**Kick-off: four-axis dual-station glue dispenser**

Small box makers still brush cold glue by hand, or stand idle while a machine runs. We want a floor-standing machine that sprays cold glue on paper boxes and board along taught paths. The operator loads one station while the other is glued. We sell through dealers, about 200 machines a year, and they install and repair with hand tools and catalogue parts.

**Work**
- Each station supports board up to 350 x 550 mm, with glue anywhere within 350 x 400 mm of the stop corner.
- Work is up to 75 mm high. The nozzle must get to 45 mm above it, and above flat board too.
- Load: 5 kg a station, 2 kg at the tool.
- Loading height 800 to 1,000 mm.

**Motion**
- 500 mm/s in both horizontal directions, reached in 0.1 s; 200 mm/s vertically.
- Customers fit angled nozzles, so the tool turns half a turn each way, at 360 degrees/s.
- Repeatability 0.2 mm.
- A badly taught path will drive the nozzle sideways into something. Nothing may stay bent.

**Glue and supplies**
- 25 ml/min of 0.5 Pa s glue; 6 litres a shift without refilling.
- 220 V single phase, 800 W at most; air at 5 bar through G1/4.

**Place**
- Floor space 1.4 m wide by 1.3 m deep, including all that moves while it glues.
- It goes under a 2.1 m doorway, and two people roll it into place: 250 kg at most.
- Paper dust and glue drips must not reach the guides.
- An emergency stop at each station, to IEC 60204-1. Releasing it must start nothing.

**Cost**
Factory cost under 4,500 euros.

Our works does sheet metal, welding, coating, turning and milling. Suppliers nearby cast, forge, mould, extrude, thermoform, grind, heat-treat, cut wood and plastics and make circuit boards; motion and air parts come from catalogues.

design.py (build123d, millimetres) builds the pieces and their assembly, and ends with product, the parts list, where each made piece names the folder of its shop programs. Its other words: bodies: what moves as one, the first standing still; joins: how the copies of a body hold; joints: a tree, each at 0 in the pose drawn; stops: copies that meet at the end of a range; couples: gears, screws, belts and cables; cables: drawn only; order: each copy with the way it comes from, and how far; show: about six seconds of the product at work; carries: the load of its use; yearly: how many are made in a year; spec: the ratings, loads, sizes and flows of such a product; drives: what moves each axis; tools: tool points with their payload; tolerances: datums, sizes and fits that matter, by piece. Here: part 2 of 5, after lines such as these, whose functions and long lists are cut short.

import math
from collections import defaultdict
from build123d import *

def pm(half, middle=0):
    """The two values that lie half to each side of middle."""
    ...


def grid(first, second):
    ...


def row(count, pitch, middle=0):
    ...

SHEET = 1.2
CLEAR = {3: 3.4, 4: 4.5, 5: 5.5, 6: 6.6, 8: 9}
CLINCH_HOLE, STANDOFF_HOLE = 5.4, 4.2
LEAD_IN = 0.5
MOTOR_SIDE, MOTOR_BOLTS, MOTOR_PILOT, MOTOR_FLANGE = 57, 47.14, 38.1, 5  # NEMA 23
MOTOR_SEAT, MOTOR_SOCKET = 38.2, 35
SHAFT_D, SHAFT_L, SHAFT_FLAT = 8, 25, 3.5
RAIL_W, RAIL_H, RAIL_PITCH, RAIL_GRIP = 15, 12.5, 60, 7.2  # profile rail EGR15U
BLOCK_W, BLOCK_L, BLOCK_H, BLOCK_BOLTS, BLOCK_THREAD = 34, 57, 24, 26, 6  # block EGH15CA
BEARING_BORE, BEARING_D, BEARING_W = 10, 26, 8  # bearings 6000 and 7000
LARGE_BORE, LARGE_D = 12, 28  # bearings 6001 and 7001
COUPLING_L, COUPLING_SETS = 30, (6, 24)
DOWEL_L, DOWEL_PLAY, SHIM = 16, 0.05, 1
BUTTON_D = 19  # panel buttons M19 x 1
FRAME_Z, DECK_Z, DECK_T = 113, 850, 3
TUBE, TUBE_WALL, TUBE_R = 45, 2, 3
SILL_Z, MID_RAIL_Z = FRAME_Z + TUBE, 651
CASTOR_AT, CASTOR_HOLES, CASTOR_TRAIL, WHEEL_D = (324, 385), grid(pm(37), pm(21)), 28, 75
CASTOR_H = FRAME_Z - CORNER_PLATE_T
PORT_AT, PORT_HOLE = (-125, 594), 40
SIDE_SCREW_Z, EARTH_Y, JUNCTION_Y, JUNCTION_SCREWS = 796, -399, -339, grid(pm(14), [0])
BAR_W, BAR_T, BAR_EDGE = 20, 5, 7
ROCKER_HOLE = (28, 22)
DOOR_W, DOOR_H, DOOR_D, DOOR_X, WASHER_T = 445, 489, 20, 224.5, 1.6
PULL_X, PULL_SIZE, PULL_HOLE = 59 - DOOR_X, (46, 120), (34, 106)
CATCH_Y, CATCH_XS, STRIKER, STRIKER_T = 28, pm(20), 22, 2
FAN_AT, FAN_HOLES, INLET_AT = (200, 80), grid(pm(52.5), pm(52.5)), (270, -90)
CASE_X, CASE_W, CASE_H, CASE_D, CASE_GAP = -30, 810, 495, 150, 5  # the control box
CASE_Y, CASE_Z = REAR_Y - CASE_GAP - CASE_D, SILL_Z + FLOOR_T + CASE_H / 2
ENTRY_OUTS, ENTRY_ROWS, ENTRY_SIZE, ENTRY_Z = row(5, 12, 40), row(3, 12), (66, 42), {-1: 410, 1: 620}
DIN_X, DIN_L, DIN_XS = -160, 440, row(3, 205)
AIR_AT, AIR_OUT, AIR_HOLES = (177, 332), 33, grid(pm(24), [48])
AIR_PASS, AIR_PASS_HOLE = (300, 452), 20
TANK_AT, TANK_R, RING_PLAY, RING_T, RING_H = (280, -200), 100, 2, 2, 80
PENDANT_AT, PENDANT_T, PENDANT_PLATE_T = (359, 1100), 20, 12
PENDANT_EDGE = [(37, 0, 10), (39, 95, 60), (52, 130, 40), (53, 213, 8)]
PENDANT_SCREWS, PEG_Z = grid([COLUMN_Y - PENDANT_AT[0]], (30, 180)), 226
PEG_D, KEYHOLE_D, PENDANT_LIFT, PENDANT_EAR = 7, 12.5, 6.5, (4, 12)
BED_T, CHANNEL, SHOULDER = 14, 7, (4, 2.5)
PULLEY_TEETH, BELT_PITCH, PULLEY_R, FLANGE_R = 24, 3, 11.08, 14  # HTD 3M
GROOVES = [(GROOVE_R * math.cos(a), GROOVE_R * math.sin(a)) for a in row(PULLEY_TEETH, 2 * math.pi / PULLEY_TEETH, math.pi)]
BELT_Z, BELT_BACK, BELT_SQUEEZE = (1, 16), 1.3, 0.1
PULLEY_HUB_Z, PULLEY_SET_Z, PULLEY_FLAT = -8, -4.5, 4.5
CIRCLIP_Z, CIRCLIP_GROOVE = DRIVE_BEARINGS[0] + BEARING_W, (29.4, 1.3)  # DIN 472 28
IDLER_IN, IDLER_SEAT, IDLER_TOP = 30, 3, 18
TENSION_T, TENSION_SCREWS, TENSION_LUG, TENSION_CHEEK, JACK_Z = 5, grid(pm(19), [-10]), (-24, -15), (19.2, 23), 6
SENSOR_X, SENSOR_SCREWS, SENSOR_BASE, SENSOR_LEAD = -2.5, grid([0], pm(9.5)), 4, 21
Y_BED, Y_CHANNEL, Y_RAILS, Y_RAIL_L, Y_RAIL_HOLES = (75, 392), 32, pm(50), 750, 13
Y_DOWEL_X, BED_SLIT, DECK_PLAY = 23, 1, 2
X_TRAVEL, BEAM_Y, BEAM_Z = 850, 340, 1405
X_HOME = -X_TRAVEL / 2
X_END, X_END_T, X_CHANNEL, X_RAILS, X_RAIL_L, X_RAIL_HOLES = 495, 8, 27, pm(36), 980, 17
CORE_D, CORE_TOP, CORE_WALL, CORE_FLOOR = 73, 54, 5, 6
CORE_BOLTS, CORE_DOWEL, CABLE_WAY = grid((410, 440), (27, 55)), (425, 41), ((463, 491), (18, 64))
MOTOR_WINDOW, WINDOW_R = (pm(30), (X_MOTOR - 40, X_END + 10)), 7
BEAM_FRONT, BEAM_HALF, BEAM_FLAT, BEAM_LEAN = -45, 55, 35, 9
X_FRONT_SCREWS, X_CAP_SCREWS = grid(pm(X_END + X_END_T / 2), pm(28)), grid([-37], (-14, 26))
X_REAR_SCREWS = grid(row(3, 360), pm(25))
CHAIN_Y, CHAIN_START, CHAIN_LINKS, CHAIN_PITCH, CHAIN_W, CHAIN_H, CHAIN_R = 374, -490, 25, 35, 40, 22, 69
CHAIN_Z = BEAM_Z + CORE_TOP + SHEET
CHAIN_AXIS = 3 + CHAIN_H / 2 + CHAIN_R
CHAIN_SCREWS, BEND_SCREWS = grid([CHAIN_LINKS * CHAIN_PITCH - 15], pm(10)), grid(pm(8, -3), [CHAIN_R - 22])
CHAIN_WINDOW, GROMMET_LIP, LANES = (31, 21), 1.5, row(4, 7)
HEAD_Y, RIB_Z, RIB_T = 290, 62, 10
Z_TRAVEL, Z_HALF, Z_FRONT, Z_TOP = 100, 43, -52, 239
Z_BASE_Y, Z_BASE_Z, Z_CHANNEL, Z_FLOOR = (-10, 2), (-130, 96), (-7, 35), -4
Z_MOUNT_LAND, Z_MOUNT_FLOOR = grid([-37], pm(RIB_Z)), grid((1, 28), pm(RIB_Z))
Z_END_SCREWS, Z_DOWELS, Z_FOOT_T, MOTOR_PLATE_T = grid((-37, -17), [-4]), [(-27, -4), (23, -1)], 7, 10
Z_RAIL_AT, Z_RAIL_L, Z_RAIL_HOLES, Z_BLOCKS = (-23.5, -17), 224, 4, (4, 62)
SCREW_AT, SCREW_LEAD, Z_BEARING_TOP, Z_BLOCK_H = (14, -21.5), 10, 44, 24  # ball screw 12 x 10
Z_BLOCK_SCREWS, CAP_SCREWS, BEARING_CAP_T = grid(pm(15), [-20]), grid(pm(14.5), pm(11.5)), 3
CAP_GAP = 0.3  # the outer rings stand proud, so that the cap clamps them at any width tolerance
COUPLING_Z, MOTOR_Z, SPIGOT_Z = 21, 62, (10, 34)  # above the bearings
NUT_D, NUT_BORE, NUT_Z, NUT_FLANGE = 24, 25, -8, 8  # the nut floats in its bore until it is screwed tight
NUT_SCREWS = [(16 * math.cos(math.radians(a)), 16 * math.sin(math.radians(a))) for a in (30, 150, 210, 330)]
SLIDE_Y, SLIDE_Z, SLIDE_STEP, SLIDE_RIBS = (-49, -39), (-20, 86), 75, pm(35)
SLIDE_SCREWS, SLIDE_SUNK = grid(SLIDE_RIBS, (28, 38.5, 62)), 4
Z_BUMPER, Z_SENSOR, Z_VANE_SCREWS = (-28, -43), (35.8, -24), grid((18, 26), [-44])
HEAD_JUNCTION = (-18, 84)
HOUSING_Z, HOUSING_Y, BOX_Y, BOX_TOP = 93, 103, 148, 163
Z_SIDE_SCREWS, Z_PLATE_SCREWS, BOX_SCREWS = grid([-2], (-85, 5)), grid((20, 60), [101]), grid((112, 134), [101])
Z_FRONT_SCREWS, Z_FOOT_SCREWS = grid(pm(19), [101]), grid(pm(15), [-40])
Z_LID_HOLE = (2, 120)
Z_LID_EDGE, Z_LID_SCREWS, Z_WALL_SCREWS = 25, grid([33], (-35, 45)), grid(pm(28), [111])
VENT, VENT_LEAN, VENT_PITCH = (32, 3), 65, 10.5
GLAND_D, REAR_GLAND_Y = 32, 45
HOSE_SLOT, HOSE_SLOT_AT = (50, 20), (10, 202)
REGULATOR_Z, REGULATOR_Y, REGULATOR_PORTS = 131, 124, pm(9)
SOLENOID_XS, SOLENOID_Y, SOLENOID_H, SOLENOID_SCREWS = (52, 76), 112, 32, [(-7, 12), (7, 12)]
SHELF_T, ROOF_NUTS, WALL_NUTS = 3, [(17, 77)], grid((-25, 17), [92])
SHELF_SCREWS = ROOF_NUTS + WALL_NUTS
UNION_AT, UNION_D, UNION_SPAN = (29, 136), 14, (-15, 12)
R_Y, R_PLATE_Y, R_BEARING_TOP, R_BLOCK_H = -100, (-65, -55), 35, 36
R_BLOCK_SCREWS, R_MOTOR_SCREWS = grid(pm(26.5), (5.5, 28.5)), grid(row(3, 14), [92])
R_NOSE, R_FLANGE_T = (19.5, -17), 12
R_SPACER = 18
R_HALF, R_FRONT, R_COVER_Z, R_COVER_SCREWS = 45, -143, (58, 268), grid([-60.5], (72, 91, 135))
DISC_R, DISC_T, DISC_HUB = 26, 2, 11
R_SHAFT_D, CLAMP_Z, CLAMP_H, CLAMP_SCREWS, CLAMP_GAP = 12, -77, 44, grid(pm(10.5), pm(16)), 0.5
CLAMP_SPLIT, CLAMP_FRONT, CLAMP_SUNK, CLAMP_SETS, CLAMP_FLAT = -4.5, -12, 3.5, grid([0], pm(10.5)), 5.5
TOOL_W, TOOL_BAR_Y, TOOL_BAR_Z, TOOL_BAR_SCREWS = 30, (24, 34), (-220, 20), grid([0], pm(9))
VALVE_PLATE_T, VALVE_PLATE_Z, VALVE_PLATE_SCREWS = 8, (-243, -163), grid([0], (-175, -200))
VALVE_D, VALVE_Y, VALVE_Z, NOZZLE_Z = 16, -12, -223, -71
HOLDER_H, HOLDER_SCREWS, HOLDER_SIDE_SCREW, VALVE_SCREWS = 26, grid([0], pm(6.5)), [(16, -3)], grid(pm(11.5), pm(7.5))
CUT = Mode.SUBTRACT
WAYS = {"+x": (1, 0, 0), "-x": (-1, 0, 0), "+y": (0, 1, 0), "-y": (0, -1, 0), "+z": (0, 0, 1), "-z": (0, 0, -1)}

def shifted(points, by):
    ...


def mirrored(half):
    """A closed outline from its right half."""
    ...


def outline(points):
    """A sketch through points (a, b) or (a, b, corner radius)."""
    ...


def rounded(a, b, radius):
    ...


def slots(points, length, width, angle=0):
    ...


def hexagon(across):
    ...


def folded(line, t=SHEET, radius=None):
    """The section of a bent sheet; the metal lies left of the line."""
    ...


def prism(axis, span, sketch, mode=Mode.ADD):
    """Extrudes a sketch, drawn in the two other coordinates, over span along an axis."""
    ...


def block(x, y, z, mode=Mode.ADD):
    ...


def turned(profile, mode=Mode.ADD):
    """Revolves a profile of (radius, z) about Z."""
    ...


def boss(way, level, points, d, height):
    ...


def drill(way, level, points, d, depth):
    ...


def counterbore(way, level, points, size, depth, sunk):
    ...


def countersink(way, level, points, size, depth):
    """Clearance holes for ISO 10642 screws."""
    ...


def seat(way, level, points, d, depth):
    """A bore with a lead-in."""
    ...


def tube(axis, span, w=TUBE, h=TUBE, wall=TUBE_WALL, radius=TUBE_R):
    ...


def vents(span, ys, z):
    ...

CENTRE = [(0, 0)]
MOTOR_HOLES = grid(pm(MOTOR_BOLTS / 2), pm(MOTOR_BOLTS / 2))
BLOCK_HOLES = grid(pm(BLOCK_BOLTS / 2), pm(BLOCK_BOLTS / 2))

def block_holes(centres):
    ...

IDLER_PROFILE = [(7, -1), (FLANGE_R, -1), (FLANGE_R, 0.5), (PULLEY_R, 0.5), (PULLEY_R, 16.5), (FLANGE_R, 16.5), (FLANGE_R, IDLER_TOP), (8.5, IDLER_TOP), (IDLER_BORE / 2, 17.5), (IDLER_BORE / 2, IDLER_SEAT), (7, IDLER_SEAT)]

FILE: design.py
def x_end_cap():
    with BuildPart() as cap:
        prism("y", (BEAM_FRONT, CORE_D + SHEET), folded([(SHEET, -BEAM_HALF), (SHEET, 49), (SHEET - 7, 56)]))
        prism("x", (-10, SHEET), outline([(BEAM_FRONT, BEAM_FLAT), (BEAM_FRONT + 5.5, 47), (BEAM_FRONT + 11, 47), (BEAM_FRONT + 11, 60), (BEAM_FRONT, 60)]), CUT)
        drill("+x", SHEET, X_CAP_SCREWS, CLEAR[3], SHEET)
    return cap.part


def make_x_end_cap_right():
    with BuildPart() as cap:
        add(x_end_cap())
        drill("+x", SHEET, [(-JACK_Z, 0)], 6.5, SHEET)
    return cap.part


def make_x_end_cap_left():
    with BuildPart() as cap:
        mirror(x_end_cap(), Plane.YZ)
    return cap.part


def make_x_front_cover():
    lip = BEAM_FRONT + BEAM_LEAN
    with BuildPart() as cover:
        prism("x", pm(X_END + X_END_T - 0.3), folded([(lip, BEAM_HALF), (BEAM_FRONT, BEAM_FLAT), (BEAM_FRONT, -BEAM_FLAT), (lip, -BEAM_HALF)]))
        drill("-y", BEAM_FRONT, X_FRONT_SCREWS, 3.8, SHEET)
    return cover.part


def make_x_top_cover():
    rear, top = CORE_D + SHEET, CORE_TOP + SHEET
    with BuildPart() as cover:
        prism("x", pm(X_END - 0.3), folded([(rear, 0.5 - BEAM_HALF), (rear, top), (3 - BLOCK_H, top)]))
        prism("z", (CORE_TOP, top), rounded((CABLE_WAY[0][0] - 2, CABLE_WAY[0][1]), CABLE_WAY[1], WINDOW_R), CUT)
        drill("+z", top, shifted(CHAIN_SCREWS, (CHAIN_START, CHAIN_Y - BEAM_Y)), 5.2, SHEET)
        drill("+y", rear, X_REAR_SCREWS, 5.2, SHEET)
        prism("y", (CORE_D, rear), rounded((-X_END - 10, -MOTOR_WINDOW[1][0]), MOTOR_WINDOW[0], 2), CUT)
    return cover.part


HOOD_X, HOOD_SIDE, HOOD_L, HOOD_WALL = -459, 80, 110, 1.5


def make_x_motor_hood():
    with BuildPart() as hood:
        tube("y", (0, HOOD_L), HOOD_SIDE, HOOD_SIDE, HOOD_WALL)
    return hood.part


def make_hood_lid():
    with BuildPart() as lid:
        prism("y", (0, SHEET), rounded(pm(HOOD_SIDE / 2 - 0.5), pm(HOOD_SIDE / 2 - 0.5), TUBE_R))
        prism("y", (0, SHEET), slots(grid([0], row(6, 10)), 56, 5), CUT)
    return lid.part


# ---------------------------------------------------------------- Z axis
Z_INSIDE = Z_FRONT + SHEET
Z_PLATE_TOP = Z_BASE_Z[1] + MOTOR_PLATE_T
Z_BOTTOM = Z_BASE_Z[0] - Z_FOOT_T
Z_SET_ZS = [Z_BEARING_TOP + COUPLING_Z + z for z in COUPLING_SETS]


def make_z_base():
    front, back = Z_BASE_Y
    with BuildPart() as base:
        block(pm(Z_HALF), Z_BASE_Y, Z_BASE_Z)
        block(Z_CHANNEL, (front, Z_FLOOR), Z_BASE_Z, CUT)
        block(pm(SHOULDER[0] / 2, Z_RAIL_AT[0] + (RAIL_W + SHOULDER[0]) / 2), (front - SHOULDER[1], front), Z_BASE_Z)
        drill("+z", Z_BASE_Z[1], Z_DOWELS, 3, DOWEL_L / 2 + 2)
        prism("y", Z_BASE_Y, rounded((26, Z_HALF + 10), pm(12, Z_BASE_Z[1]), 7), CUT)
        drill("-y", front, grid([Z_RAIL_AT[0]], row(Z_RAIL_HOLES, RAIL_PITCH, Z_RAIL_AT[1])), 4, back - front)
        counterbore("-y", front, Z_MOUNT_LAND, 4, back - front, Z_FLOOR - front)
        countersink("-y", Z_FLOOR, Z_MOUNT_FLOOR, 4, back - Z_FLOOR)
        countersink("+y", back, shifted(Z_BLOCK_SCREWS, (SCREW_AT[0], Z_BEARING_TOP)), 4, back - Z_FLOOR)
        drill("+y", back, grid([SCREW_AT[0]], Z_SET_ZS), 9, back - Z_FLOOR)
        for way, level in zip(("-z", "+z"), Z_BASE_Z):
            drill(way, level, Z_END_SCREWS, 4, 14)
        for way, level in zip(("-x", "+x"), pm(Z_HALF)):
            drill(way, level, Z_SIDE_SCREWS, 3, 7)
    return base.part


def make_z_foot():
    with BuildPart() as foot:
        block(pm(Z_HALF), (Z_INSIDE + 1.5, Z_BASE_Y[1]), (0, Z_FOOT_T))
        countersink("-z", 0, Z_END_SCREWS, 4, Z_FOOT_T)
        drill("-z", 0, [Z_BUMPER], 4, Z_FOOT_T)
        drill("-z", 0, Z_FOOT_SCREWS, 3, Z_FOOT_T)
    return foot.part


def make_z_motor_plate():
    """Carries the motor, which two dowels line up with the screw, and is the floor of the housing."""
    down = (0, -Z_BASE_Z[1])
    with BuildPart() as plate:
        block(pm(Z_HALF), (Z_INSIDE, BOX_Y - 4), (0, MOTOR_PLATE_T))
        seat("+z", MOTOR_PLATE_T, [SCREW_AT], MOTOR_SEAT, MOTOR_PLATE_T)
        drill("-z", 0, [*shifted(MOTOR_HOLES, SCREW_AT), Z_BUMPER], 4, MOTOR_PLATE_T)
        drill("-z", 0, shifted(SENSOR_SCREWS, Z_SENSOR) + Z_WALL_SCREWS, 3, MOTOR_PLATE_T)
        drill("-z", 0, Z_DOWELS, 3 + DOWEL_PLAY, MOTOR_PLATE_T)
        counterbore("+z", MOTOR_PLATE_T, Z_END_SCREWS, 4, MOTOR_PLATE_T, 4)
        drill("-z", 0, shifted(JUNCTION_SCREWS, HEAD_JUNCTION), CLEAR[4], MOTOR_PLATE_T)
        prism("z", (0, MOTOR_PLATE_T), slots([(30, 40)], 26, 14, 90), CUT)
        for way, level in zip(("-x", "+x"), pm(Z_HALF)):
            drill(way, level, shifted(Z_PLATE_SCREWS + BOX_SCREWS, down), 3, 7)
        drill("-y", Z_INSIDE, shifted(Z_FRONT_SCREWS, down), 3, 7)
    return plate.part


def z_block_screws():
    return block_holes(grid([Z_RAIL_AT[0]], Z_BLOCKS))


def make_z_slide():
    front, back = SLIDE_Y
    low, high = SLIDE_Z
    half, pad, lug, lug_top = Z_HALF - 1, Z_BASE_Y[0] - BLOCK_H, pm(20, SCREW_AT[0]), NUT_Z + 20
    with BuildPart() as slide:
        prism("y", SLIDE_Y, outline([(-half, low), (half, low), (half, SLIDE_STEP), (lug[0], SLIDE_STEP, 7), (lug[0], high), (-half, high)]))
        prism("y", (back, pad), outline([(-half, low), (lug[0], low), (lug[0], NUT_Z, 5.5), (lug[1], NUT_Z), (lug[1], lug_top), (lug[0], lug_top, 5.5), (lug[0], high), (-half, high)]))
        block(lug, (pad, Z_FLOOR - 2.5), (NUT_Z, lug_top))
        for x, z in grid(SLIDE_RIBS, ((23, 43), (56, 68))):
            block(pm(4, x), (R_PLATE_Y[1], front), z)
        seat("-z", NUT_Z, [SCREW_AT], NUT_BORE, 20)
        drill("-z", NUT_Z, shifted(NUT_SCREWS, SCREW_AT), 4, 12)
        counterbore("-y", front, z_block_screws(), 4, pad - front, SLIDE_SUNK)
        drill("-y", R_PLATE_Y[1], SLIDE_SCREWS, 4, 13)
        drill("+z", SLIDE_STEP, Z_VANE_SCREWS, 3, 7)
    return slide.part


def bearing_housing(height, d, depth):
    """The bore for a pair of bearings under z = 0, and the holes for their cap."""
    seat("+z", -CAP_GAP, CENTRE, d, depth - CAP_GAP)
    drill("+z", 0, CENTRE, d - 4, height)
    drill("+z", 0, CAP_SCREWS, 3, 8)


def make_z_bearing_block():
    """Its foot fits the channel of the base; its front clears the slide."""
    back, foot = Z_FLOOR - SCREW_AT[1], (Z_CHANNEL[1] - Z_CHANNEL[0] - 0.08) / 2
    with BuildPart() as housing:
        prism("z", (-Z_BLOCK_H, -CAP_GAP), outline(mirrored([(19, -16.5), (19, 6, 7), (foot, 11), (foot, back)])))
        bearing_housing(Z_BLOCK_H, BEARING_D, 2 * BEARING_W)
        drill("+y", back, Z_BLOCK_SCREWS, 4, 13)
    return housing.part


def make_bearing_cap():
    with BuildPart() as cap:
        prism("z", (0, BEARING_CAP_T), rounded(pm(19.5), pm(16.4), 3))
        drill("-z", 0, CENTRE, BEARING_D - 4, BEARING_CAP_T)
        drill("-z", 0, CAP_SCREWS, CLEAR[3], BEARING_CAP_T)
    return cap.part


def make_z_vane():
    blade = pm(SHEET / 2, Z_SENSOR[0])
    with BuildPart() as vane:
        prism("y", SLIDE_Y, folded([(13, 0), (blade[1], 0), (blade[1], 9)]))
        block(blade, (SLIDE_Y[1], Z_SENSOR[1] + 4), (3.5, 9))
        drill("-z", 0, Z_VANE_SCREWS, CLEAR[3], SHEET)
    return vane.part


def make_z_front_cover():
    bottom = Z_BOTTOM - SHEET
    with BuildPart() as cover:
        prism("x", pm(Z_HALF + SHEET), folded([(Z_FRONT, Z_TOP), (Z_FRONT, bottom), (Z_BASE_Y[1] + 1, bottom)]))
        for x in SLIDE_RIBS:
            prism("y", (Z_FRONT, Z_INSIDE), rounded(pm(5, x), (-124, 75), 2), CUT)
        drill("-y", Z_FRONT, Z_FRONT_SCREWS, 3.8, SHEET)
        drill("-z", bottom, Z_FOOT_SCREWS, 3.8, SHEET)
    return cover.part


def z_side(side):
    """Cuts the step, the vents and the screw holes of a side cover."""
    span = (side * Z_HALF, side * (Z_HALF + SHEET))
    prism("x", span, rounded((Z_BASE_Y[1] + 1, BOX_Y), (Z_BOTTOM - 10, HOUSING_Z), 1), CUT)
    for z in (141, 197):
        vents(span, row(8, VENT_PITCH, 34), z)
    drill("+x", max(span), Z_SIDE_SCREWS + Z_PLATE_SCREWS, 3.8, SHEET)


def make_z_cover_right():
    """The service lid: it carries nothing, and opens the way to the ball screw and the terminals. Its flange slides under the roof."""
    x, top = Z_HALF + SHEET, Z_TOP - SHEET
    with BuildPart() as cover:
        prism("y", (Z_INSIDE + 0.3, HOUSING_Y), folded([(x, Z_BOTTOM + 0.3), (x, top), (Z_LID_EDGE, top)]))
        z_side(1)
        drill("+x", x, [Z_LID_HOLE], 5, SHEET)
        drill("+z", top, Z_LID_SCREWS, CLINCH_HOLE, SHEET)
    return cover.part


BEND_AT = (CHAIN_START - X_HOME, CHAIN_Y - HEAD_Y, CHAIN_Z + CHAIN_AXIS - BEAM_Z)


def make_z_cover_left():
    """The left side and the roof of the housing."""
    x = Z_HALF + SHEET
    with BuildPart() as cover:
        prism("y", (Z_INSIDE + 0.3, HOUSING_Y), folded([(Z_HALF, Z_TOP), (-x, Z_TOP), (-x, Z_BOTTOM + 0.3)]))
        z_side(-1)
        drill("+z", Z_TOP, [(0, REAR_GLAND_Y)], GLAND_D + 0.4, SHEET)
        drill("+z", Z_TOP, ROOF_NUTS, CLINCH_HOLE, SHEET)
        drill("+z", Z_TOP, WALL_NUTS + Z_LID_SCREWS, 5.2, SHEET)
        prism("x", (-x, -Z_HALF), rounded(pm(CHAIN_WINDOW[0] / 2, BEND_AT[1]), pm(CHAIN_WINDOW[1] / 2, BEND_AT[2] + CHAIN_R), 3), CUT)
        drill("-x", -x, shifted(BEND_SCREWS, BEND_AT[1:]), CLEAR[4], SHEET)
    return cover.part


HOSE_SLOTS = [(HOSE_SLOT_AT[0], REGULATOR_Z), HOSE_SLOT_AT]


def make_z_back_wall():
    """Screwed to the motor plate and under the roof, it braces the housing and the solenoid shelf along X."""
    top, inside = Z_TOP - SHEET, HOUSING_Y - SHEET
    with BuildPart() as wall:
        prism("x", pm(Z_HALF - 0.5), folded([(HOUSING_Y + 14, Z_PLATE_TOP + SHEET), (HOUSING_Y, Z_PLATE_TOP + SHEET), (HOUSING_Y, top), (HOUSING_Y - 19, top)]))
        block((Z_LID_EDGE - 1, Z_HALF), (0, HOUSING_Y), (top - 3, top), CUT)
        prism("y", (inside, HOUSING_Y), slots(HOSE_SLOTS, *HOSE_SLOT), CUT)
        drill("+z", top, WALL_NUTS, CLINCH_HOLE, SHEET)
        drill("-z", Z_PLATE_TOP, Z_WALL_SCREWS, 3.8, SHEET)
    return wall.part


def make_regulator_box():
    x, front = Z_HALF + SHEET, HOUSING_Y + 0.3
    with BuildPart() as box:
        prism("z", (HOUSING_Z, BOX_TOP - 3), folded([(x, front), (x, BOX_Y), (-x, BOX_Y), (-x, front)]))
        prism("x", pm(x - 3), folded([(BOX_Y, HOUSING_Z), (BOX_Y, BOX_TOP), (front, BOX_TOP)]))
        drill("+x", x, BOX_SCREWS, 3.8, 2 * x)
        drill("+y", BOX_Y, [(0, REGULATOR_Z)], 30.4, SHEET)
        drill("+z", BOX_TOP, grid(REGULATOR_PORTS, [REGULATOR_Y]), 12, SHEET)
    return box.part


def make_solenoid_shelf():
    with BuildPart() as shelf:
        prism("z", (0, SHELF_T), outline([(-33, 70, 3), (24, 70, 3), (24, 60, 3), (89, 60, 3), (89, BOX_Y, 3), (17, BOX_Y, 3), (17, 99, 3), (-33, 99, 3)]))
        drill("-z", 0, [UNION_AT], UNION_D + 0.4, SHELF_T)
        drill("-z", 0, SHELF_SCREWS, CLEAR[4], SHELF_T)
        for x in SOLENOID_XS:
            drill("-z", 0, [(x, SOLENOID_Y)], 13, SHELF_T)
            drill("-z", 0, shifted(SOLENOID_SCREWS, (x, SOLENOID_Y)), 3, SHELF_T)
    return shelf.part


# ---------------------------------------------------------------- R axis and tool
R_BACK = R_PLATE_Y[0] - R_Y
R_BEARING_SPAN = 2 * BEARING_W + R_SPACER
R_SENSOR_Z = R_BEARING_TOP + SPIGOT_Z[0] + DISC_T / 2


def make_r_backplate():
    front, back = R_PLATE_Y
    half = R_HALF - SHEET
    with BuildPart() as plate:
        block(pm(half), R_PLATE_Y, (R_BEARING_TOP - R_BLOCK_H, 142))
        countersink("-y", front, SLIDE_SCREWS, 4, back - front)
        countersink("+y", back, R_MOTOR_SCREWS, 4, back - front)
        drill("-y", front, R_BLOCK_SCREWS, 4, back - front)
        drill("-y", front, [(y, R_SENSOR_Z) for _, y in SENSOR_SCREWS], 3, back - front)
        for way, level in zip(("-x", "+x"), pm(half)):
            drill(way, level, R_COVER_SCREWS, 3, 7)
    return plate.part


def make_r_bearing_block():
    flange, height = R_BACK - R_FLANGE_T, (-R_BLOCK_H, -CAP_GAP)
    with BuildPart() as housing:
        block(pm(41), (flange, R_BACK), height)
        block(pm(R_NOSE[0]), (R_NOSE[1], flange), height)
        bearing_housing(R_BLOCK_H, LARGE_D, R_BEARING_SPAN)
        drill("-y", flange, shifted(R_BLOCK_SCREWS, (0, -R_BEARING_TOP)), CLEAR[4], R_FLANGE_T)
    return housing.part


OUTER_SPACER, INNER_SPACER = (24, LARGE_D - 0.2), (LARGE_BORE + 0.1, 16)


def make_outer_spacer():
    """Sets the load centres of the R bearings 38 apart: 240 N at the nozzle puts 2.6 kN on a bearing that bears 3.0."""
    return ring(*OUTER_SPACER, R_SPACER)


def make_inner_spacer():
    """Ground in one lot with the outer one, so that the matched pair keeps its preload."""
    return ring(*INNER_SPACER, R_SPACER)


def make_r_motor_plate():
    with BuildPart() as plate:
        block(pm(30), (-30, R_BACK), (0, MOTOR_PLATE_T))
        seat("+z", MOTOR_PLATE_T, CENTRE, MOTOR_SEAT, MOTOR_PLATE_T)
        drill("-z", 0, MOTOR_HOLES, 4, MOTOR_PLATE_T)
        drill("+y", R_BACK, [(x, MOTOR_PLATE_T / 2) for x, _ in R_MOTOR_SCREWS], 4, 13)
    return plate.part


def spindle_top(d, span):
    """Above the shoulder: bearing journal, fine thread for the locknut, spigot for the coupling"""
    r = d / 2
    return [(r, -span), (r, -2.5), (r - 0.8, -2.5), (r - 0.8, -0.5), (r, -0.5), (r, SPIGOT_Z[0] - 0.6), (r - 0.6, SPIGOT_Z[0]), (SHAFT_D / 2, SPIGOT_Z[0]),
            (SHAFT_D / 2, SPIGOT_Z[1] - LEAD_IN), (SHAFT_D / 2 - LEAD_IN, SPIGOT_Z[1]), (0, SPIGOT_Z[1])]


SHAFT_END, R_COLLAR = CLAMP_Z - CLAMP_H / 2 - R_BEARING_TOP, 7.5
R_SHAFT_FOOT = [(R_SHAFT_D / 2 - LEAD_IN, SHAFT_END), (R_SHAFT_D / 2, SHAFT_END + LEAD_IN), (R_SHAFT_D / 2, -R_BLOCK_H - 3), (R_COLLAR, -R_BLOCK_H), (R_COLLAR, -R_BEARING_SPAN)]
CLAMP_FLAT_Z = (SHAFT_END, SHAFT_END + CLAMP_H - 6)


def spigot_flat():
    block(pm(5), (SHAFT_FLAT, 5), (SPIGOT_Z[0] + 2, SPIGOT_Z[1]), CUT)


def make_r_shaft():
    """Quenched and tempered: X and Y together press the nozzle with 240 N, which bends it with 520 MPa. The lower flat clocks the tool to the index disc."""
    with BuildPart() as shaft:
        turned([(0, SHAFT_END), *R_SHAFT_FOOT, *spindle_top(R_SHAFT_D, R_BEARING_SPAN)])
        spigot_flat()
        block((-R_SHAFT_D, -CLAMP_FLAT), pm(5), CLAMP_FLAT_Z, CUT)
    return shaft.part


DISC_PROFILE = [(4.025, 0), (DISC_R, 0), (DISC_R, DISC_T), (DISC_HUB, DISC_T), (DISC_HUB, 9.5), (DISC_HUB - 0.5, 10), (4.025, 10)]
DISC_SET_Z = 6


def make_index_disc():
    """A half moon: it darkens the sensor from R = 0 to 180 and frees it from 0 to -180, so homing turns the way that unwinds the hoses."""
    # Within 10 degrees of either end the controller goes by the side that it stored last.
    root, far = DISC_HUB + 1, DISC_R + 4
    with BuildPart() as disc:
        turned(DISC_PROFILE)
        prism("z", (0, DISC_T), outline([(-far, far), (-far, -far), (0, -far), (0, -root, 5), (-root, -root, 6), (-root, root, 6), (0, root, 5), (0, far)]), CUT)
        drill("-y", -DISC_HUB, [(0, DISC_SET_Z)], 4, DISC_HUB)
    return disc.part


def make_r_cover():
    low, top = R_COVER_Z
    back, nose = R_PLATE_Y[1], 6
    shoulder = top - nose - SHEET - 0.6
    with BuildPart() as cover:
        prism("z", (low, shoulder), folded([(-R_HALF, back), (-R_HALF, R_FRONT), (R_HALF, R_FRONT), (R_HALF, back)]))
        prism("x", pm(R_HALF - 3), folded([(back, top), (R_FRONT, top), (R_FRONT, low)], radius=nose))
        block(pm(R_HALF - SHEET - 0.3), (R_FRONT + nose + 2, back), (top - SHEET, top))
        for s in pm(1):
            prism("x", (s * R_HALF, s * (R_HALF - SHEET)), outline([(R_FRONT + 3, shoulder), (back, shoulder), (back, top), (R_FRONT + 3, top, 5)]))
        vents(pm(R_HALF), row(5, VENT_PITCH, -94), 206)
        drill("+x", R_HALF, R_COVER_SCREWS, 3.8, 2 * R_HALF)
        drill("+z", top, [(0, R_Y)], GLAND_D + 0.4, SHEET)
    return cover.part


def clamp_half(span, height, d):
    """Half of a split clamp about Z."""
    block(pm(TOOL_W / 2), span, pm(height / 2))
    drill("+z", height / 2, CENTRE, d, height)


def make_tool_clamp():
    """The shaft lies in a U, where the cap clamps it; two screws in the side bear on its flat."""
    face = CLAMP_SPLIT + CLAMP_GAP
    with BuildPart() as clamp:
        clamp_half((face, TOOL_BAR_Y[0]), CLAMP_H, R_SHAFT_D)
        block(pm(R_SHAFT_D / 2), (face, 0), pm(CLAMP_H / 2), CUT)
        drill("-y", face, CLAMP_SCREWS, 3, 10)
        drill("+x", TOOL_W / 2, CLAMP_SETS, 4, TOOL_W / 2)
        drill("+y", TOOL_BAR_Y[0], TOOL_BAR_SCREWS, 5, 14)
    return clamp.part


def make_tool_clamp_cap():
    with BuildPart() as cap:
        clamp_half((CLAMP_FRONT, CLAMP_SPLIT - CLAMP_GAP), CLAMP_H, R_SHAFT_D)
        counterbore("-y", CLAMP_FRONT, CLAMP_SCREWS, 3, 10, CLAMP_SUNK)
    return cap.part


def make_tool_bar():
    with BuildPart() as bar:
        block(pm(TOOL_W / 2), TOOL_BAR_Y, TOOL_BAR_Z)
        drill("+y", TOOL_BAR_Y[1], TOOL_BAR_SCREWS + VALVE_PLATE_SCREWS, CLEAR[5], 10)
    return bar.part


VALVE_PLATE_Y = TOOL_BAR_Y[0] - VALVE_PLATE_T


def make_valve_plate():
    with BuildPart() as plate:
        block(pm(17.5), (0, VALVE_PLATE_T), VALVE_PLATE_Z)
        drill("-y", 0, VALVE_PLATE_SCREWS, 5, VALVE_PLATE_T)
        countersink("+y", VALVE_PLATE_T, shifted(HOLDER_SCREWS, (0, VALVE_Z)), 4, VALVE_PLATE_T)
    return plate.part


def make_valve_holder():
    back = VALVE_PLATE_Y - VALVE_Y
    with BuildPart() as holder:
        clamp_half((CLAMP_GAP, back), HOLDER_H, VALVE_D)
        drill("-y", CLAMP_GAP, VALVE_SCREWS, 3, 10)
        drill("+y", back, HOLDER_SCREWS, 4, 12)
        drill("+x", TOOL_W / 2, HOLDER_SIDE_SCREW, 3, 8)
    return holder.part


def make_valve_cap():
    with BuildPart() as cap:
        clamp_half((-13, -CLAMP_GAP), HOLDER_H, VALVE_D)
        drill("-y", -13, VALVE_SCREWS, CLEAR[3], 13)
    return cap.part


# ---------------------------------------------------------------- standard parts
CAP_HEAD = {3: (5.5, 2.5), 4: (7, 3), 5: (8.5, 4), 6: (10, 5), 8: (13, 6)}


def shank(d, length):
    return [(0, -length), (0.39 * d, -length), (d / 2, 0.11 * d - length)]


def cap_screw(d, length):
    head, key = CAP_HEAD[d]
    with BuildPart() as screw:
        turned([*shank(d, length), (d / 2, 0), (head / 2, 0), (head / 2, d), (0, d)])
        prism("z", (0.45 * d, d), hexagon(key), CUT)
    return screw.part


def button_screw(d, length):
    with BuildPart() as screw:
        turned([*shank(d, length), (d / 2, 0), (0.95 * d, 0), (0.95 * d, 0.1 * d), (0.72 * d, 0.38 * d), (0.4 * d, 0.55 * d), (0, 0.55 * d)])
        prism("z", (0.2 * d, d), hexagon(d / 2 + 0.5), CUT)
    return screw.part


def countersunk_screw(d, length):
    with BuildPart() as screw:
        turned([*shank(d, length), (d / 2, -0.62 * d), (1.12 * d, 0), (0, 0)])
        prism("z", (-0.44 * d, 0), hexagon(0.75 * d - 0.5), CUT)
    return screw.part


def set_screw(d, length):
    with BuildPart() as screw:
        turned([*shank(d, length), (d / 2, 0), (0, 0)])
        prism("z", (-d / 2, 0), hexagon(d / 2), CUT)
    return screw.part


def hexagon_bolt(d, length):
    with BuildPart() as bolt:
        turned([*shank(d, length), (d / 2, 0), (0, 0)])
        prism("z", (0, 5.3), hexagon(13))
    return bolt.part


def nut(d, across, height):
    with BuildPart() as part:
        prism("z", (0, height), hexagon(across))
        drill("+z", height, CENTRE, d, height)
    return part.part


def round_part(profile):
    with BuildPart() as part:
        turned(profile)
    return part.part


def ring(bore, outside, width):
    return round_part([(bore / 2, 0), (outside / 2, 0), (outside / 2, width), (bore / 2, width)])


def make_clinch_nut():
    return round_part([(2, -0.9), (CLINCH_HOLE / 2, -0.9), (CLINCH_HOLE / 2, 0), (3.95, 0), (3.95, 2), (2, 2)])


def rivet(d, grip):
    head = [(d / 2, 0), (0.875 * d, 0), (0.6 * d, 0.4 * d), (0, 0.6 * d)]
    return round_part([(r, -grip - z) for r, z in reversed(head)] + head)


def weld_stud(d, length, collar, height):
    return round_part([(0, 0), (collar / 2, 0), (collar / 2, height), (d / 2, height), (d / 2, length), (0, length)])


def dowel(d, length):
    return round_part([(0, 0), (0.4 * d, 0), (d / 2, d / 10), (d / 2, length - d / 10), (0.4 * d, length), (0, length)])


def locknut(d, across):
    with BuildPart() as part:
        prism("z", (2, 8), hexagon(across))
        boss("+z", 0, CENTRE, d + 4.5, 2)
        drill("-z", 0, CENTRE, d, 8)
    return part.part

def make_circlip():
    with BuildPart() as clip:
        add(ring(24, CIRCLIP_GROOVE[0], 1.2))
        block((0, LARGE_D), pm(3), (0, 1.2), CUT)
    return clip.part


# ---------------------------------------------------------------- bought units of the axes
def motor(length, brake=0):
    """NEMA 23 stepper: flange, stack with clear corners, brake, encoder cap, and one block with the sockets of the motor and encoder leads."""
    half = MOTOR_SIDE / 2
    with BuildPart() as case:
        prism("z", (-length, 0), rounded(pm(half), pm(half), 4))
        for x, y in MOTOR_HOLES:
            block(pm(5.5, x), pm(5.5, y), (-length, -MOTOR_FLANGE), CUT)
        drill("+z", 0, MOTOR_HOLES, 5, MOTOR_FLANGE)
        boss("+z", 0, CENTRE, MOTOR_PILOT, 1.6)
        if brake:
            boss("-z", -length, CENTRE, 52, brake)
        boss("-z", -length - brake, CENTRE, 46, 20)
        block(pm(9), (-half - 6, -half), pm(6, -MOTOR_SOCKET))
        drill("+z", 1.6, CENTRE, SHAFT_D + 0.06, length - 2)
        drill("+z", -10, CENTRE, 35.4, length - 20)
    return case.part


def rotor(length):
    r = SHAFT_D / 2
    with BuildPart() as part:
        turned([(0, 4 - length), (r, 4 - length), (r, 10.1 - length), (17.5, 10.1 - length), (17.5, -10.1), (r, -10.1), (r, SHAFT_L - LEAD_IN), (r - LEAD_IN, SHAFT_L), (0, SHAFT_L)])
        block(pm(r), (SHAFT_FLAT, r), (3, SHAFT_L), CUT)
    return part.part


def make_pulley():
    with BuildPart() as pulley:
        turned([(BEARING_BORE / 2, PULLEY_HUB_Z), (9, PULLEY_HUB_Z), (9, -1), *IDLER_PROFILE[1:7], (BEARING_BORE / 2, IDLER_TOP)])
        drill("+z", 16.5, GROOVES, 1.8, 16)
        drill("+y", 9, [(0, PULLEY_SET_Z)], 4, 9)
    return pulley.part


def belt(first, second):
    """The back of the belt; the jack screw sets it to 180 N a strand, so neither goes slack under the drive's peak of 170 N."""
    middle, span = [(0, (first + second) / 2)], second - first
    with BuildPart() as band:
        for r, mode in ((PULLEY_R + BELT_BACK, Mode.ADD), (PULLEY_R, CUT)):
            prism("z", BELT_Z, slots(middle, span + 2 * r, 2 * r, 90), mode)
    return band.part


def rail_section(play=0):
    w = RAIL_W / 2 + play
    return outline(mirrored([(w, 0), (w, 6 + play), (w - 1.5, 7.5 + play), (w - 1.5, 9 - play), (w, 10.5 - play), (w, RAIL_H + play)]))


def rail(length, holes):
    with BuildPart() as part:
        prism("y", pm(length / 2), rail_section())
        counterbore("+z", RAIL_H, grid([0], row(holes, RAIL_PITCH)), 4, RAIL_H, RAIL_H - RAIL_GRIP)
    return part.part


def make_rail_block():
    with BuildPart() as part:
        block(pm(BLOCK_W / 2), pm(20), (4.5, BLOCK_H))
        block(pm(BLOCK_W / 2 - 0.5), pm(BLOCK_L / 2), (4.5, BLOCK_H - 1))
        prism("y", pm(BLOCK_L / 2), rail_section(0.03), CUT)
        drill("+z", BLOCK_H, BLOCK_HOLES, 4, BLOCK_THREAD)
    return part.part


def make_home_sensor():
    with BuildPart() as sensor:
        block(pm(6.7), pm(13), (0, SENSOR_BASE))
        block(pm(6.7), pm(3.2), (0, 15))
        block(pm(2.5), pm(3.2), (6, 15), CUT)
        drill("-z", 0, SENSOR_SCREWS, CLEAR[3], SENSOR_BASE)
    return sensor.part


def bumper(d, tip, length):
    return round_part([(0, -6), (2, -6), (2, 0), (d / 2, 0), (tip / 2, length), (0, length)])


def make_ball_screw():
    end = Z_BASE_Z[0] + 5 - Z_BEARING_TOP
    with BuildPart() as screw:
        turned([(0, end), (6, end), (6, -2 * BEARING_W), *spindle_top(BEARING_BORE, 2 * BEARING_W)])
        spigot_flat()
    return screw.part


def make_ball_nut():
    with BuildPart() as part:
        turned([(6.03, -NUT_FLANGE), (20, -NUT_FLANGE), (20, -0.5), (19.5, 0), (NUT_D / 2, 0), (NUT_D / 2, 22), (6.03, 22)])
        block(pm(20), pm(15), (-NUT_FLANGE, 22), Mode.INTERSECT)
        drill("+z", 0, NUT_SCREWS, CLEAR[4], NUT_FLANGE)
    return part.part


def make_coupling():
    with BuildPart() as coupling:
        turned([(4.01, 0), (12.5, 0), (12.5, 12), (10, 12), (10, 18), (12.5, 18), (12.5, COUPLING_L), (4.01, COUPLING_L)])
        drill("+y", 12.5, grid([0], COUPLING_SETS), 4, 12.5)
    return coupling.part


# ---------------------------------------------------------------- bought units of the head and beam
def make_chain_run():
    """The links that lie on the beam."""
    length, half = CHAIN_LINKS * CHAIN_PITCH, CHAIN_W / 2
    links = row(CHAIN_LINKS, CHAIN_PITCH, length / 2)
    with BuildSketch() as plates:
        with Locations(*grid(links, [CHAIN_H / 2])):
            RectangleRounded(CHAIN_PITCH - 2, CHAIN_H, 3)
    with BuildSketch() as gaps:
        with Locations(*grid(links[:-1], [0])):
            Rectangle(CHAIN_PITCH / 2, CHAIN_W - 10)
    with BuildPart() as run:
        block((0, length), pm(half - 1.2), (0, CHAIN_H - 1))
        prism("y", pm(half), plates.sketch)
        block((0, length), pm(half - 3), (2.5, CHAIN_H), CUT)
        prism("z", (0, 2.5), gaps.sketch, CUT)
        drill("+y", half, grid(links, [CHAIN_H / 2]), 8, 1)
        drill("-y", -half, grid(links, [CHAIN_H / 2]), 8, 1)
        drill("-z", 0, CHAIN_SCREWS, CLEAR[4], 2.5)
    return run.part


def make_chain_bend():
    end, half = -Z_HALF - SHEET - BEND_AT[0], CHAIN_W / 2 - 3.5
    turns = [math.radians(90 + 30 * k) for k in range(7)]

    def band(inner, outer):
        arc = lambda r: [(end, r), *((r * math.cos(a), r * math.sin(a)) for a in turns)]
        return outline(arc(outer) + arc(inner)[::-1])

    with BuildPart() as bend:
        prism("y", pm(half), band(*pm(CHAIN_H / 2, CHAIN_R)))
        block((end - 8, end), pm(half), (CHAIN_R - 28, CHAIN_R - CHAIN_H / 2))
        prism("y", pm(half - 2.5), band(*pm(CHAIN_H / 2 - 2, CHAIN_R)), CUT)
        block((end - GROMMET_LIP, end), pm(half), pm(CHAIN_WINDOW[1] / 2 + 3, CHAIN_R), CUT)
        pins = [(CHAIN_R * math.cos(a), CHAIN_R * math.sin(a)) for a in turns[:-1]]
        drill("+y", half, pins, 8, 1)
        drill("-y", -half, pins, 8, 1)
        drill("+x", end, BEND_SCREWS, 4, 8)
    return bend.part


GLAND_H = 37


def make_conduit_gland():
    return round_part([(12, -9), (GLAND_D / 2, -9), (GLAND_D / 2, 0), (20, 0), (20, 10), (18.5, 10), (18.5, 13), (21.5, 13), (21.5, GLAND_H - 2), (19.5, GLAND_H), (15, GLAND_H), (15, 15), (12, 15)])


def make_air_regulator():
    """About the inner face of its box; one outlet is regulated, the other passes the supply on."""
    ports = grid(REGULATOR_PORTS, [REGULATOR_Y - BOX_Y + SHEET])
    with BuildPart() as regulator:
        block(pm(19), (-38, 0), pm(18))
        boss("+y", 0, CENTRE, 30, 12)
        boss("+z", 18, ports, 10, 10)
    return regulator.part


def make_regulator_knob():
    with BuildPart() as knob:
        turned([(15, 0), (23, 0), (23, 8), (26, 10), (26, 60), (22, 65), (16, 65), (16, 80), (13, 83), (0, 83), (0, 12), (15, 12)])
        drill("+z", 65, [(28 * math.cos(k * math.pi / 4), 28 * math.sin(k * math.pi / 4)) for k in range(8)], 7, 52)
    return knob.part


def make_solenoid_valve():
    with BuildPart() as valve:
        prism("z", (0, SOLENOID_H), rounded(pm(11), (-12, 35), 1.5))
        boss("+z", SOLENOID_H, [(0, 26)], 12, 10)
        boss("+z", SOLENOID_H, [(0, 26)], 8, 14)
        drill("-z", 0, SOLENOID_SCREWS, CLEAR[3], SOLENOID_H)
        drill("-z", 0, CENTRE, 5, 6)
        drill("+z", SOLENOID_H, CENTRE, 5, 6)
        drill("+z", SOLENOID_H + 14, [(0, 26)], 5, 6)
    return valve.part


def make_solenoid_coil():
    with BuildPart() as coil:
        prism("z", (1, 30), rounded(pm(11), (-46, -12), 2))
        prism("z", (30, 49), rounded(pm(10), (-50, -18), 3))
    return coil.part


def make_silencer():
    return round_part([(0, -4), (2.5, -4), (2.5, 0), (5, 0), (5, 26), (4, 28), (4, 36), (0, 36)])


def make_glue_union():
    """The hose loop to the valve, which is changed most often, plugs in here."""
    low, high = UNION_SPAN
    with BuildPart() as union:
        turned([(2, low), (5.5, low), (5.5, low + 3), (UNION_D / 2, low + 3), (UNION_D / 2, 0), (6, 0), (6, high), (2, high)])
        add(nut(4, 17, 5))
    return union.part


FITTING_L, ELBOW_Z = 17, 12


def make_straight_fitting():
    return round_part([(1.2, -4), (2.5, -4), (2.5, 0), (5, 0), (5, 14), (4, 14), (4, 15.5), (5.5, 15.5), (5.5, FITTING_L), (1.2, FITTING_L)])


def make_elbow_fitting():
    with BuildPart() as elbow:
        turned([(0, -4), (2.5, -4), (2.5, 0), (5, 0), (5, 4), (6.5, 4), (6.5, 17), (4.5, 19), (0, 19)])
        boss("+x", 0, [(0, ELBOW_Z)], 11, FITTING_L)
        drill("-z", -4, CENTRE, 2.4, ELBOW_Z + 6)
        drill("+x", FITTING_L, [(0, ELBOW_Z)], 2, FITTING_L)
    return elbow.part


VALVE_TOP, DRIVE_PORT, GLUE_PORT, PORT_FACE = 53, 31, -30, -12


def make_valve_body():
    """Spray valve: air under the piston lifts the needle; atomising air runs down a side bore to the cap."""
    ports = grid([0], (DRIVE_PORT, GLUE_PORT))
    with BuildPart() as body:
        turned([(0, NOZZLE_Z + 1), (1, NOZZLE_Z + 1), (3.5, -63), (3.5, -57), (VALVE_D / 2, -57), (VALVE_D / 2, VALVE_TOP), (0, VALVE_TOP)])
        boss("-y", 0, ports, 10, -PORT_FACE)
        turned([(0, NOZZLE_Z), (0.4, NOZZLE_Z), (0.4, -66), (2.5, -62), (2.5, -24), (1.03, -24), (1.03, 27), (4.5, 27), (4.5, 45), (0, 45)], CUT)
        drill("-y", PORT_FACE, ports, 5, 5)
        drill("-y", PORT_FACE, ports, 2, -PORT_FACE)
        drill("+z", VALVE_TOP, CENTRE, 5, 7)
        drill("-z", -57, [(0, 6.2)], 1.6, VALVE_TOP + 52.5)
        drill("-y", 0, [(0, VALVE_TOP - 5.8)], 1.4, 6.2)
    return body.part


def make_valve_needle():
    return round_part([(0, -67), (1, -64.5), (1, 33), (4.47, 33), (4.47, 36), (0, 36)])


def make_air_cap():
    return round_part([(1.5, NOZZLE_Z), (5, NOZZLE_Z), (8.3, -67), (8.3, -57), (7.2, -57), (7.2, -60), (1.5, NOZZLE_Z + 1)])


# ---------------------------------------------------------------- bought units of the cabinet
def make_levelling_foot():
    with BuildPart() as foot:
        turned([(0, 4), (43, 4), (43, 24, 5), (14, 31), (8, 31), (8, 134), (7, 135), (0, 135)])
        prism("z", (31, 42), hexagon(22))
    return foot.part


def make_foot_pad():
    return round_part([(0, 0), (39, 0), (41, 4), (0, 4)])


def make_castor_plate():
    with BuildPart() as plate:
        prism("z", (-3, 0), rounded(pm(47), pm(31), 6))
        boss("-z", -3, CENTRE, 62, 10)
        drill("+z", 0, CASTOR_HOLES, CLEAR[8], 3)
    return plate.part


def make_castor_fork():
    axle = WHEEL_D / 2 - CASTOR_H
    with BuildPart() as fork:
        prism("y", pm(21), outline([(-26, -13), (-26, -24), (CASTOR_TRAIL - 6, axle - 12, 9), (CASTOR_TRAIL + 12, axle - 12, 9), (CASTOR_TRAIL + 7, -30), (26, -21), (26, -13)]))
        boss("-z", -13, CENTRE, 66, 7)
        block(pm(50), pm(18), (-CASTOR_H, -20), CUT)
        boss("+y", -27, [(CASTOR_TRAIL, axle)], 8, 54)
        for y in pm(23):
            prism("y", pm(2, y), Pos(CASTOR_TRAIL, axle) * hexagon(13))
    return fork.part


def make_castor_wheel():
    r = WHEEL_D / 2
    return round_part([(4.05, -17.5), (10, -17.5), (12, -11), (26, -11), (28, -15), (r, -15, 6), (r, 15, 6), (28, 15), (26, 11), (12, 11), (10, 17.5), (4.05, 17.5)])


BUTTON_BACK = 32
BUTTON_BARREL = [(0, -BUTTON_BACK), (8, -BUTTON_BACK), (8, -14), (BUTTON_D / 2, -14), (BUTTON_D / 2, 0)]


def make_push_button():
    return round_part([*BUTTON_BARREL, (11.5, 0), (11.5, 1.5), (10, 3), (8, 3), (8, 2), (7.5, 2), (7.5, 4), (0, 4)])


def make_stop_switch():
    return round_part([*BUTTON_BARREL, (13.5, 0), (13.5, 12), (0, 12)])


def make_stop_mushroom():
    return round_part([(0, 12), (12, 12), (12, 16), (16, 17), (16, 26, 3), (0, 28)])


def make_legend_plate():
    with BuildPart() as plate:
        prism("z", (0, 1), outline(mirrored([(12.5, -13, 12), (12.5, 24, 2)])))
        drill("-z", 0, CENTRE, BUTTON_D + 0.3, 1)
        block(pm(8), (14, 21), (0.7, 1), CUT)
    return plate.part


def barbs(half, width):
    """Two springy catches that close behind a panel; the panel's face is z = 0."""
    for s in pm(1):
        prism("y", pm(width / 2), outline([(s * (half - 0.2), -SHEET), (s * (half + 0.5), -SHEET), (s * (half - 0.2), -7)]))


def make_mains_switch():
    x, y = (size / 2 for size in ROCKER_HOLE)
    with BuildPart() as switch:
        prism("z", (0, 2), rounded(pm(17), pm(13.5), 1.5))
        block(pm(x - 0.1), pm(y - 0.1), (-24, 0))
        barbs(x, 10)
    return switch.part


def make_switch_rocker():
    with BuildPart() as rocker:
        prism("y", pm(9.5), outline([(-11, 2), (11, 2), (11, 7), (0, 4), (-11, 3.5)]))
    return rocker.part


ROCKER_LEADS = pm(6)


def make_switch_boot():
    """Stretched 5 % over the rocker switch, it covers the mains tabs."""
    x, y = (size / 2 - 0.75 for size in ROCKER_HOLE)
    with BuildPart() as boot:
        prism("z", (-50, -8), rounded(pm(x + 1.5), pm(y + 1.5), 1.5))
        block(pm(x), pm(y), (-48.5, -8), CUT)
        drill("-z", -50, grid(ROCKER_LEADS, [0]), 6, 1.5)
    return boot.part


def make_door_pull():
    y, x = (size / 2 for size in PULL_HOLE)
    with BuildPart() as pull:
        prism("z", (0, 2.5), rounded(pm(PULL_SIZE[1] / 2), pm(PULL_SIZE[0] / 2), 2))
        chamfer(pull.edges().group_by(Axis.Z)[-1], 1.2)
        block(pm(x - 0.1), pm(y - 0.1), (-16, 0))
        block(pm(x - 1.6), pm(y - 1.6), (-14.5, 0), CUT)
        prism("z", (0, 2.5), rounded(pm(x - 4), (2 - y, y - 8), 2), CUT)
        barbs(x, 16)
    return pull.part


def make_door_catch():
    with BuildPart() as catch:
        block(pm(26), pm(CATCH_Y - DOOR_D), (0, 4))
        block(pm(15), pm(CATCH_Y - DOOR_D), (0, 14))
        drill("-z", 0, grid(CATCH_XS, [0]), CLEAR[3], 4)
    return catch.part


def make_cable_port():
    r = PORT_HOLE / 2
    return round_part([(4, -3), (r + 0.8, -3), (r + 0.8, -SHEET), (r, -SHEET), (r, 0), (24.5, 0), (23, 3), (16, 3), (14, -1), (4, -1)])


def make_hose_grommet():
    r = AIR_PASS_HOLE / 2
    return round_part([(8, -3), (r + 0.8, -3), (r + 0.8, -SHEET), (r, -SHEET), (r, 0), (r + 2.5, 0), (r + 1.5, 1.5), (8, 1.5)])


def grommet(size, radius):
    """Lines a window in a sheet whose outer face is y = 0."""
    with BuildPart() as part:
        for span, grown, mode in (((0, GROMMET_LIP), 2.5, Mode.ADD), ((-SHEET, 0), 0, Mode.ADD), ((-3, -SHEET), 0.8, Mode.ADD), ((-3, GROMMET_LIP), -1.5, CUT)):
            w, h = (side + 2 * grown for side in size)
            prism("y", span, rounded(pm(w / 2), pm(h / 2), radius + grown) if radius else slots(CENTRE, w, h), mode)
    return part.part


def make_cable_entry():
    with BuildPart() as entry:
        add(grommet(ENTRY_SIZE, 3))
        prism("y", (-3, GROMMET_LIP), rounded(pm(ENTRY_SIZE[0] / 2 - 1), pm(ENTRY_SIZE[1] / 2 - 1), 2))
        drill("-y", -3, shifted(grid(ENTRY_OUTS, ENTRY_ROWS), (-ENTRY_OUTS[2], 0)), 7, 3 + GROMMET_LIP)
    return entry.part


def make_box_seal():
    """Clips on the sides and roof of the control box, down to the panel bar; the rear panel squeezes it."""
    bottom = SILL_Z + BAR_W - CASE_Z

    def arch(width):
        (a, b), (c, e) = (pm(width / 2, (side - SHEET) / 2) for side in (CASE_W, CASE_H))
        return outline(mirrored([(a, c), (a, bottom), (b, bottom), (b, e)]))

    with BuildPart() as seal:
        prism("y", (-6, CASE_GAP + 1), arch(5))
        prism("y", (-6, 0), arch(SHEET), CUT)
    return seal.part


def make_bed_seal():
    """Fills the slit between a Y bed and the deck; the window's edge is buttered before the bed goes in."""
    with BuildPart() as seal:
        prism("z", (-DECK_T, 0), rounded(pm(Y_BED[0] + BED_SLIT), pm(Y_BED[1] + BED_SLIT), 2))
        block(pm(Y_BED[0]), pm(Y_BED[1]), (-DECK_T, 0), CUT)
    return seal.part


def make_mains_gland():
    with BuildPart() as gland:
        turned([(4, -8), (8, -8), (8, 0), (7.6, 0), (7.6, 5.5), (10.6, 5.5), (10.6, 19), (7.6, 25), (4, 25)])
        add(nut(8, 19, 3.5))
    return gland.part


def flanged_case(foot, body, holes):
    """An electrical unit on a 3 mm foot, with a terminal strip above and below."""
    (a, b), (w, h, depth) = foot, body
    with BuildPart() as case:
        block(pm(a / 2), pm(b / 2), (0, 3))
        block(pm(w / 2), pm(h / 2 - 6), (0, depth))
        block(pm(w / 2 - 6), pm(h / 2), (10, depth - 6))
        drill("-z", 0, holes, 4, 3)
        prism("z", (depth - 1.5, depth), slots(grid([0], row(7, 10)), w - 14, 4), CUT)
    return case.part


DRIVER_SIZE, CONTROLLER_SIZE, SUPPLY_SIZE = (34, 102, 76), (176, 130, 44), (215, 115, 50)
DIN_UNITS = {"Control supply": (170, 40, 90, 100), "Contactor": (100, 45, 78, 86), "Safety relay": (45, 22.5, 100, 112), "Circuit breaker": (-50, 36, 82, 72), "Terminal row": (-135, 100, 50, 48)}


def make_din_rail():
    """Top-hat rail EN 60715, 35 x 7.5."""
    with BuildPart() as part:
        prism("x", pm(DIN_L / 2), outline(mirrored([(13.5, 0), (13.5, 6.5), (17.5, 6.5), (17.5, 7.5), (12.5, 7.5), (12.5, 1)])))
        drill("-z", 0, grid(DIN_XS, [0]), 4, 1)
    return part.part


def din_unit(name):
    _, w, h, depth = DIN_UNITS[name]
    with BuildPart() as unit:
        prism("x", pm(w / 2), outline(mirrored([(17.5, 7.5), (17.5, 6.5), (16.5, 6.5), (16.5, 4), (h / 2, 4), (h / 2, depth - 12), (h / 4, depth - 12), (h / 4, depth)])))
    return unit.part


def make_junction_block():
    with BuildPart() as junction:
        block(pm(20), pm(8), (0, 14))
        drill("-z", 0, JUNCTION_SCREWS, 4, 10)
    return junction.part


def make_fan():
    with BuildPart() as fan:
        prism("z", (0, 25), rounded(pm(60), pm(60), 6))
        drill("-z", 0, CENTRE, 114, 25)
        boss("+z", 2, CENTRE, 44, 23)
        with PolarLocations(39, 7), Locations(Location((0, 0, 13), (40, 0, 0))):
            Box(39, 20, 1.5)
        drill("-z", 0, FAN_HOLES, 4, 25)
    return fan.part


TANK_TOP, TANK_PORTS = 330, pm(45)


def make_glue_tank():
    with BuildPart() as tank:
        turned([(0, 0), (TANK_R, 0), (TANK_R, 270), (122, 270), (122, 292), (0, 292)])
        turned([(0, 4), (97.5, 4, 30), (97.5, 282), (0, 282)], CUT)
        boss("+z", 292, grid(pm(78), pm(78)), 22, 24)
        boss("+z", 292, grid(TANK_PORTS, [0]), 16, TANK_TOP - 292)
        boss("+z", 292, [(0, -50)], 14, 45)
        for x in TANK_PORTS:  # the levers of the two cocks
            block(pm(4, x), (-14, -6), (300, TANK_TOP - 2))
        boss("-z", 282, [(TANK_PORTS[0], 0)], 10, 265)
        drill("+z", TANK_TOP, grid(TANK_PORTS, [0]), 4, TANK_TOP - 15)
    return tank.part


OILER_X, GAUGE_D = 52, 24


def make_air_unit():
    """Filter-regulator, branch for the tank, and lubricator, G1/4; z points out of the recess. The lubricator is left dry, as its air atomises the glue."""
    with BuildPart() as unit:
        for x in (0, OILER_X):
            prism("y", pm(24), rounded(pm(22, x), pm(21, AIR_OUT), 4))
        block((0, OILER_X), pm(16), pm(16, AIR_OUT))
        boss("+y", 24, [(OILER_X, AIR_OUT)], 16, 12)
        boss("-x", -22, [(0, AIR_OUT)], 18, 14)
        boss("+z", AIR_OUT + 21, CENTRE, GAUGE_D, 7)
    return unit.part


def make_air_unit_knobs():
    with BuildPart() as knobs:
        block(pm(32), (24, 58), (0, 2))
        block(pm(22), (24, 36), (0, AIR_OUT + 21))
        boss("+y", 36, [(0, AIR_OUT)], 31, 45)
        drill("+y", 81, [(16.5 * math.cos(k * math.pi / 6), AIR_OUT + 16.5 * math.sin(k * math.pi / 6)) for k in range(12)], 4, 28)
        drill("-z", 0, AIR_HOLES, CLEAR[4], 2)
    return knobs.part


def make_gauge_bezel():
    with BuildPart() as bezel:
        prism("z", (0, 8), rounded(pm(17), pm(17), 3))
        drill("-z", 0, CENTRE, GAUGE_D, 8)
    return bezel.part


def make_air_bowl():
    return round_part([(17, 0), (17, 44, 8), (5, 52), (4, 62), (0, 62), (0, 50), (15, 42, 6), (15, 0)])


def make_air_coupler():
    return round_part([(0, 0), (12, 0), (12, 22), (9, 22), (9, 28), (11, 28), (11, 36), (0, 36)])


def make_pendant():
    top = PENDANT_EDGE[-1][1]
    with BuildPart() as pendant:
        prism("z", (0, PENDANT_T), outline(mirrored(PENDANT_EDGE)))
        fillet(pendant.edges().group_by(Axis.Z)[-1], 3)
        prism("z", (PENDANT_T - 1, PENDANT_T), rounded(pm(38), (142, 200), 2), CUT)
        prism("z", PENDANT_EAR, rounded(pm(26), (top - 8, top + 23), 8))
        drill("-z", 0, [(0, PEG_Z)], PEG_D, PENDANT_T)
        prism("z", PENDANT_EAR, outline(mirrored([(KEYHOLE_D / 2 - 0.6, PEG_Z - 4), (PEG_D / 2 - 0.4, PEG_Z + 1.5)])), CUT)
        drill("-z", 0, [(0, PEG_Z - PENDANT_LIFT)], KEYHOLE_D, PENDANT_T)
    return pendant.part


def make_pendant_keypad():
    with BuildSketch() as keys:
        with Locations(*grid(row(4, 16), row(7, 13, 68)), *grid(row(3, 24), [125])):
            Rectangle(13, 10.5)
    with BuildPart() as keypad:
        prism("z", (0, 1.2), keys.sketch)
        for x in row(4, 16):
            block(pm(0.5, x), (29, 125), (0, 0.3))
        block(pm(24), pm(0.5, 125), (0, 0.3))
    return keypad.part


def make_pendant_plug():
    with BuildPart() as plug:
        prism("z", pm(7.5), outline(mirrored([(6, -42), (16, -28, 6), (16, 0)])))
        drill("+z", 7.5, [(0, -22)], 6, 3)
    return plug.part


# ---------------------------------------------------------------- where each copy goes, in the order of assembly
PLACES, BODIES, JOINS, JOINTS, COUPLES, DRIVES, STOPS = defaultdict(list), defaultdict(list, frame=[]), [], [], [], [], []
WORLD, EARTH_STUDS = Location(), {}


def point(frame, *p):
    return [round(v, 3) for v in (frame * Pos(*p)).position]


def heading(frame, way):
    return [round(v, 4) for v in (frame * Pos(*WAYS[way])).position - frame.position]
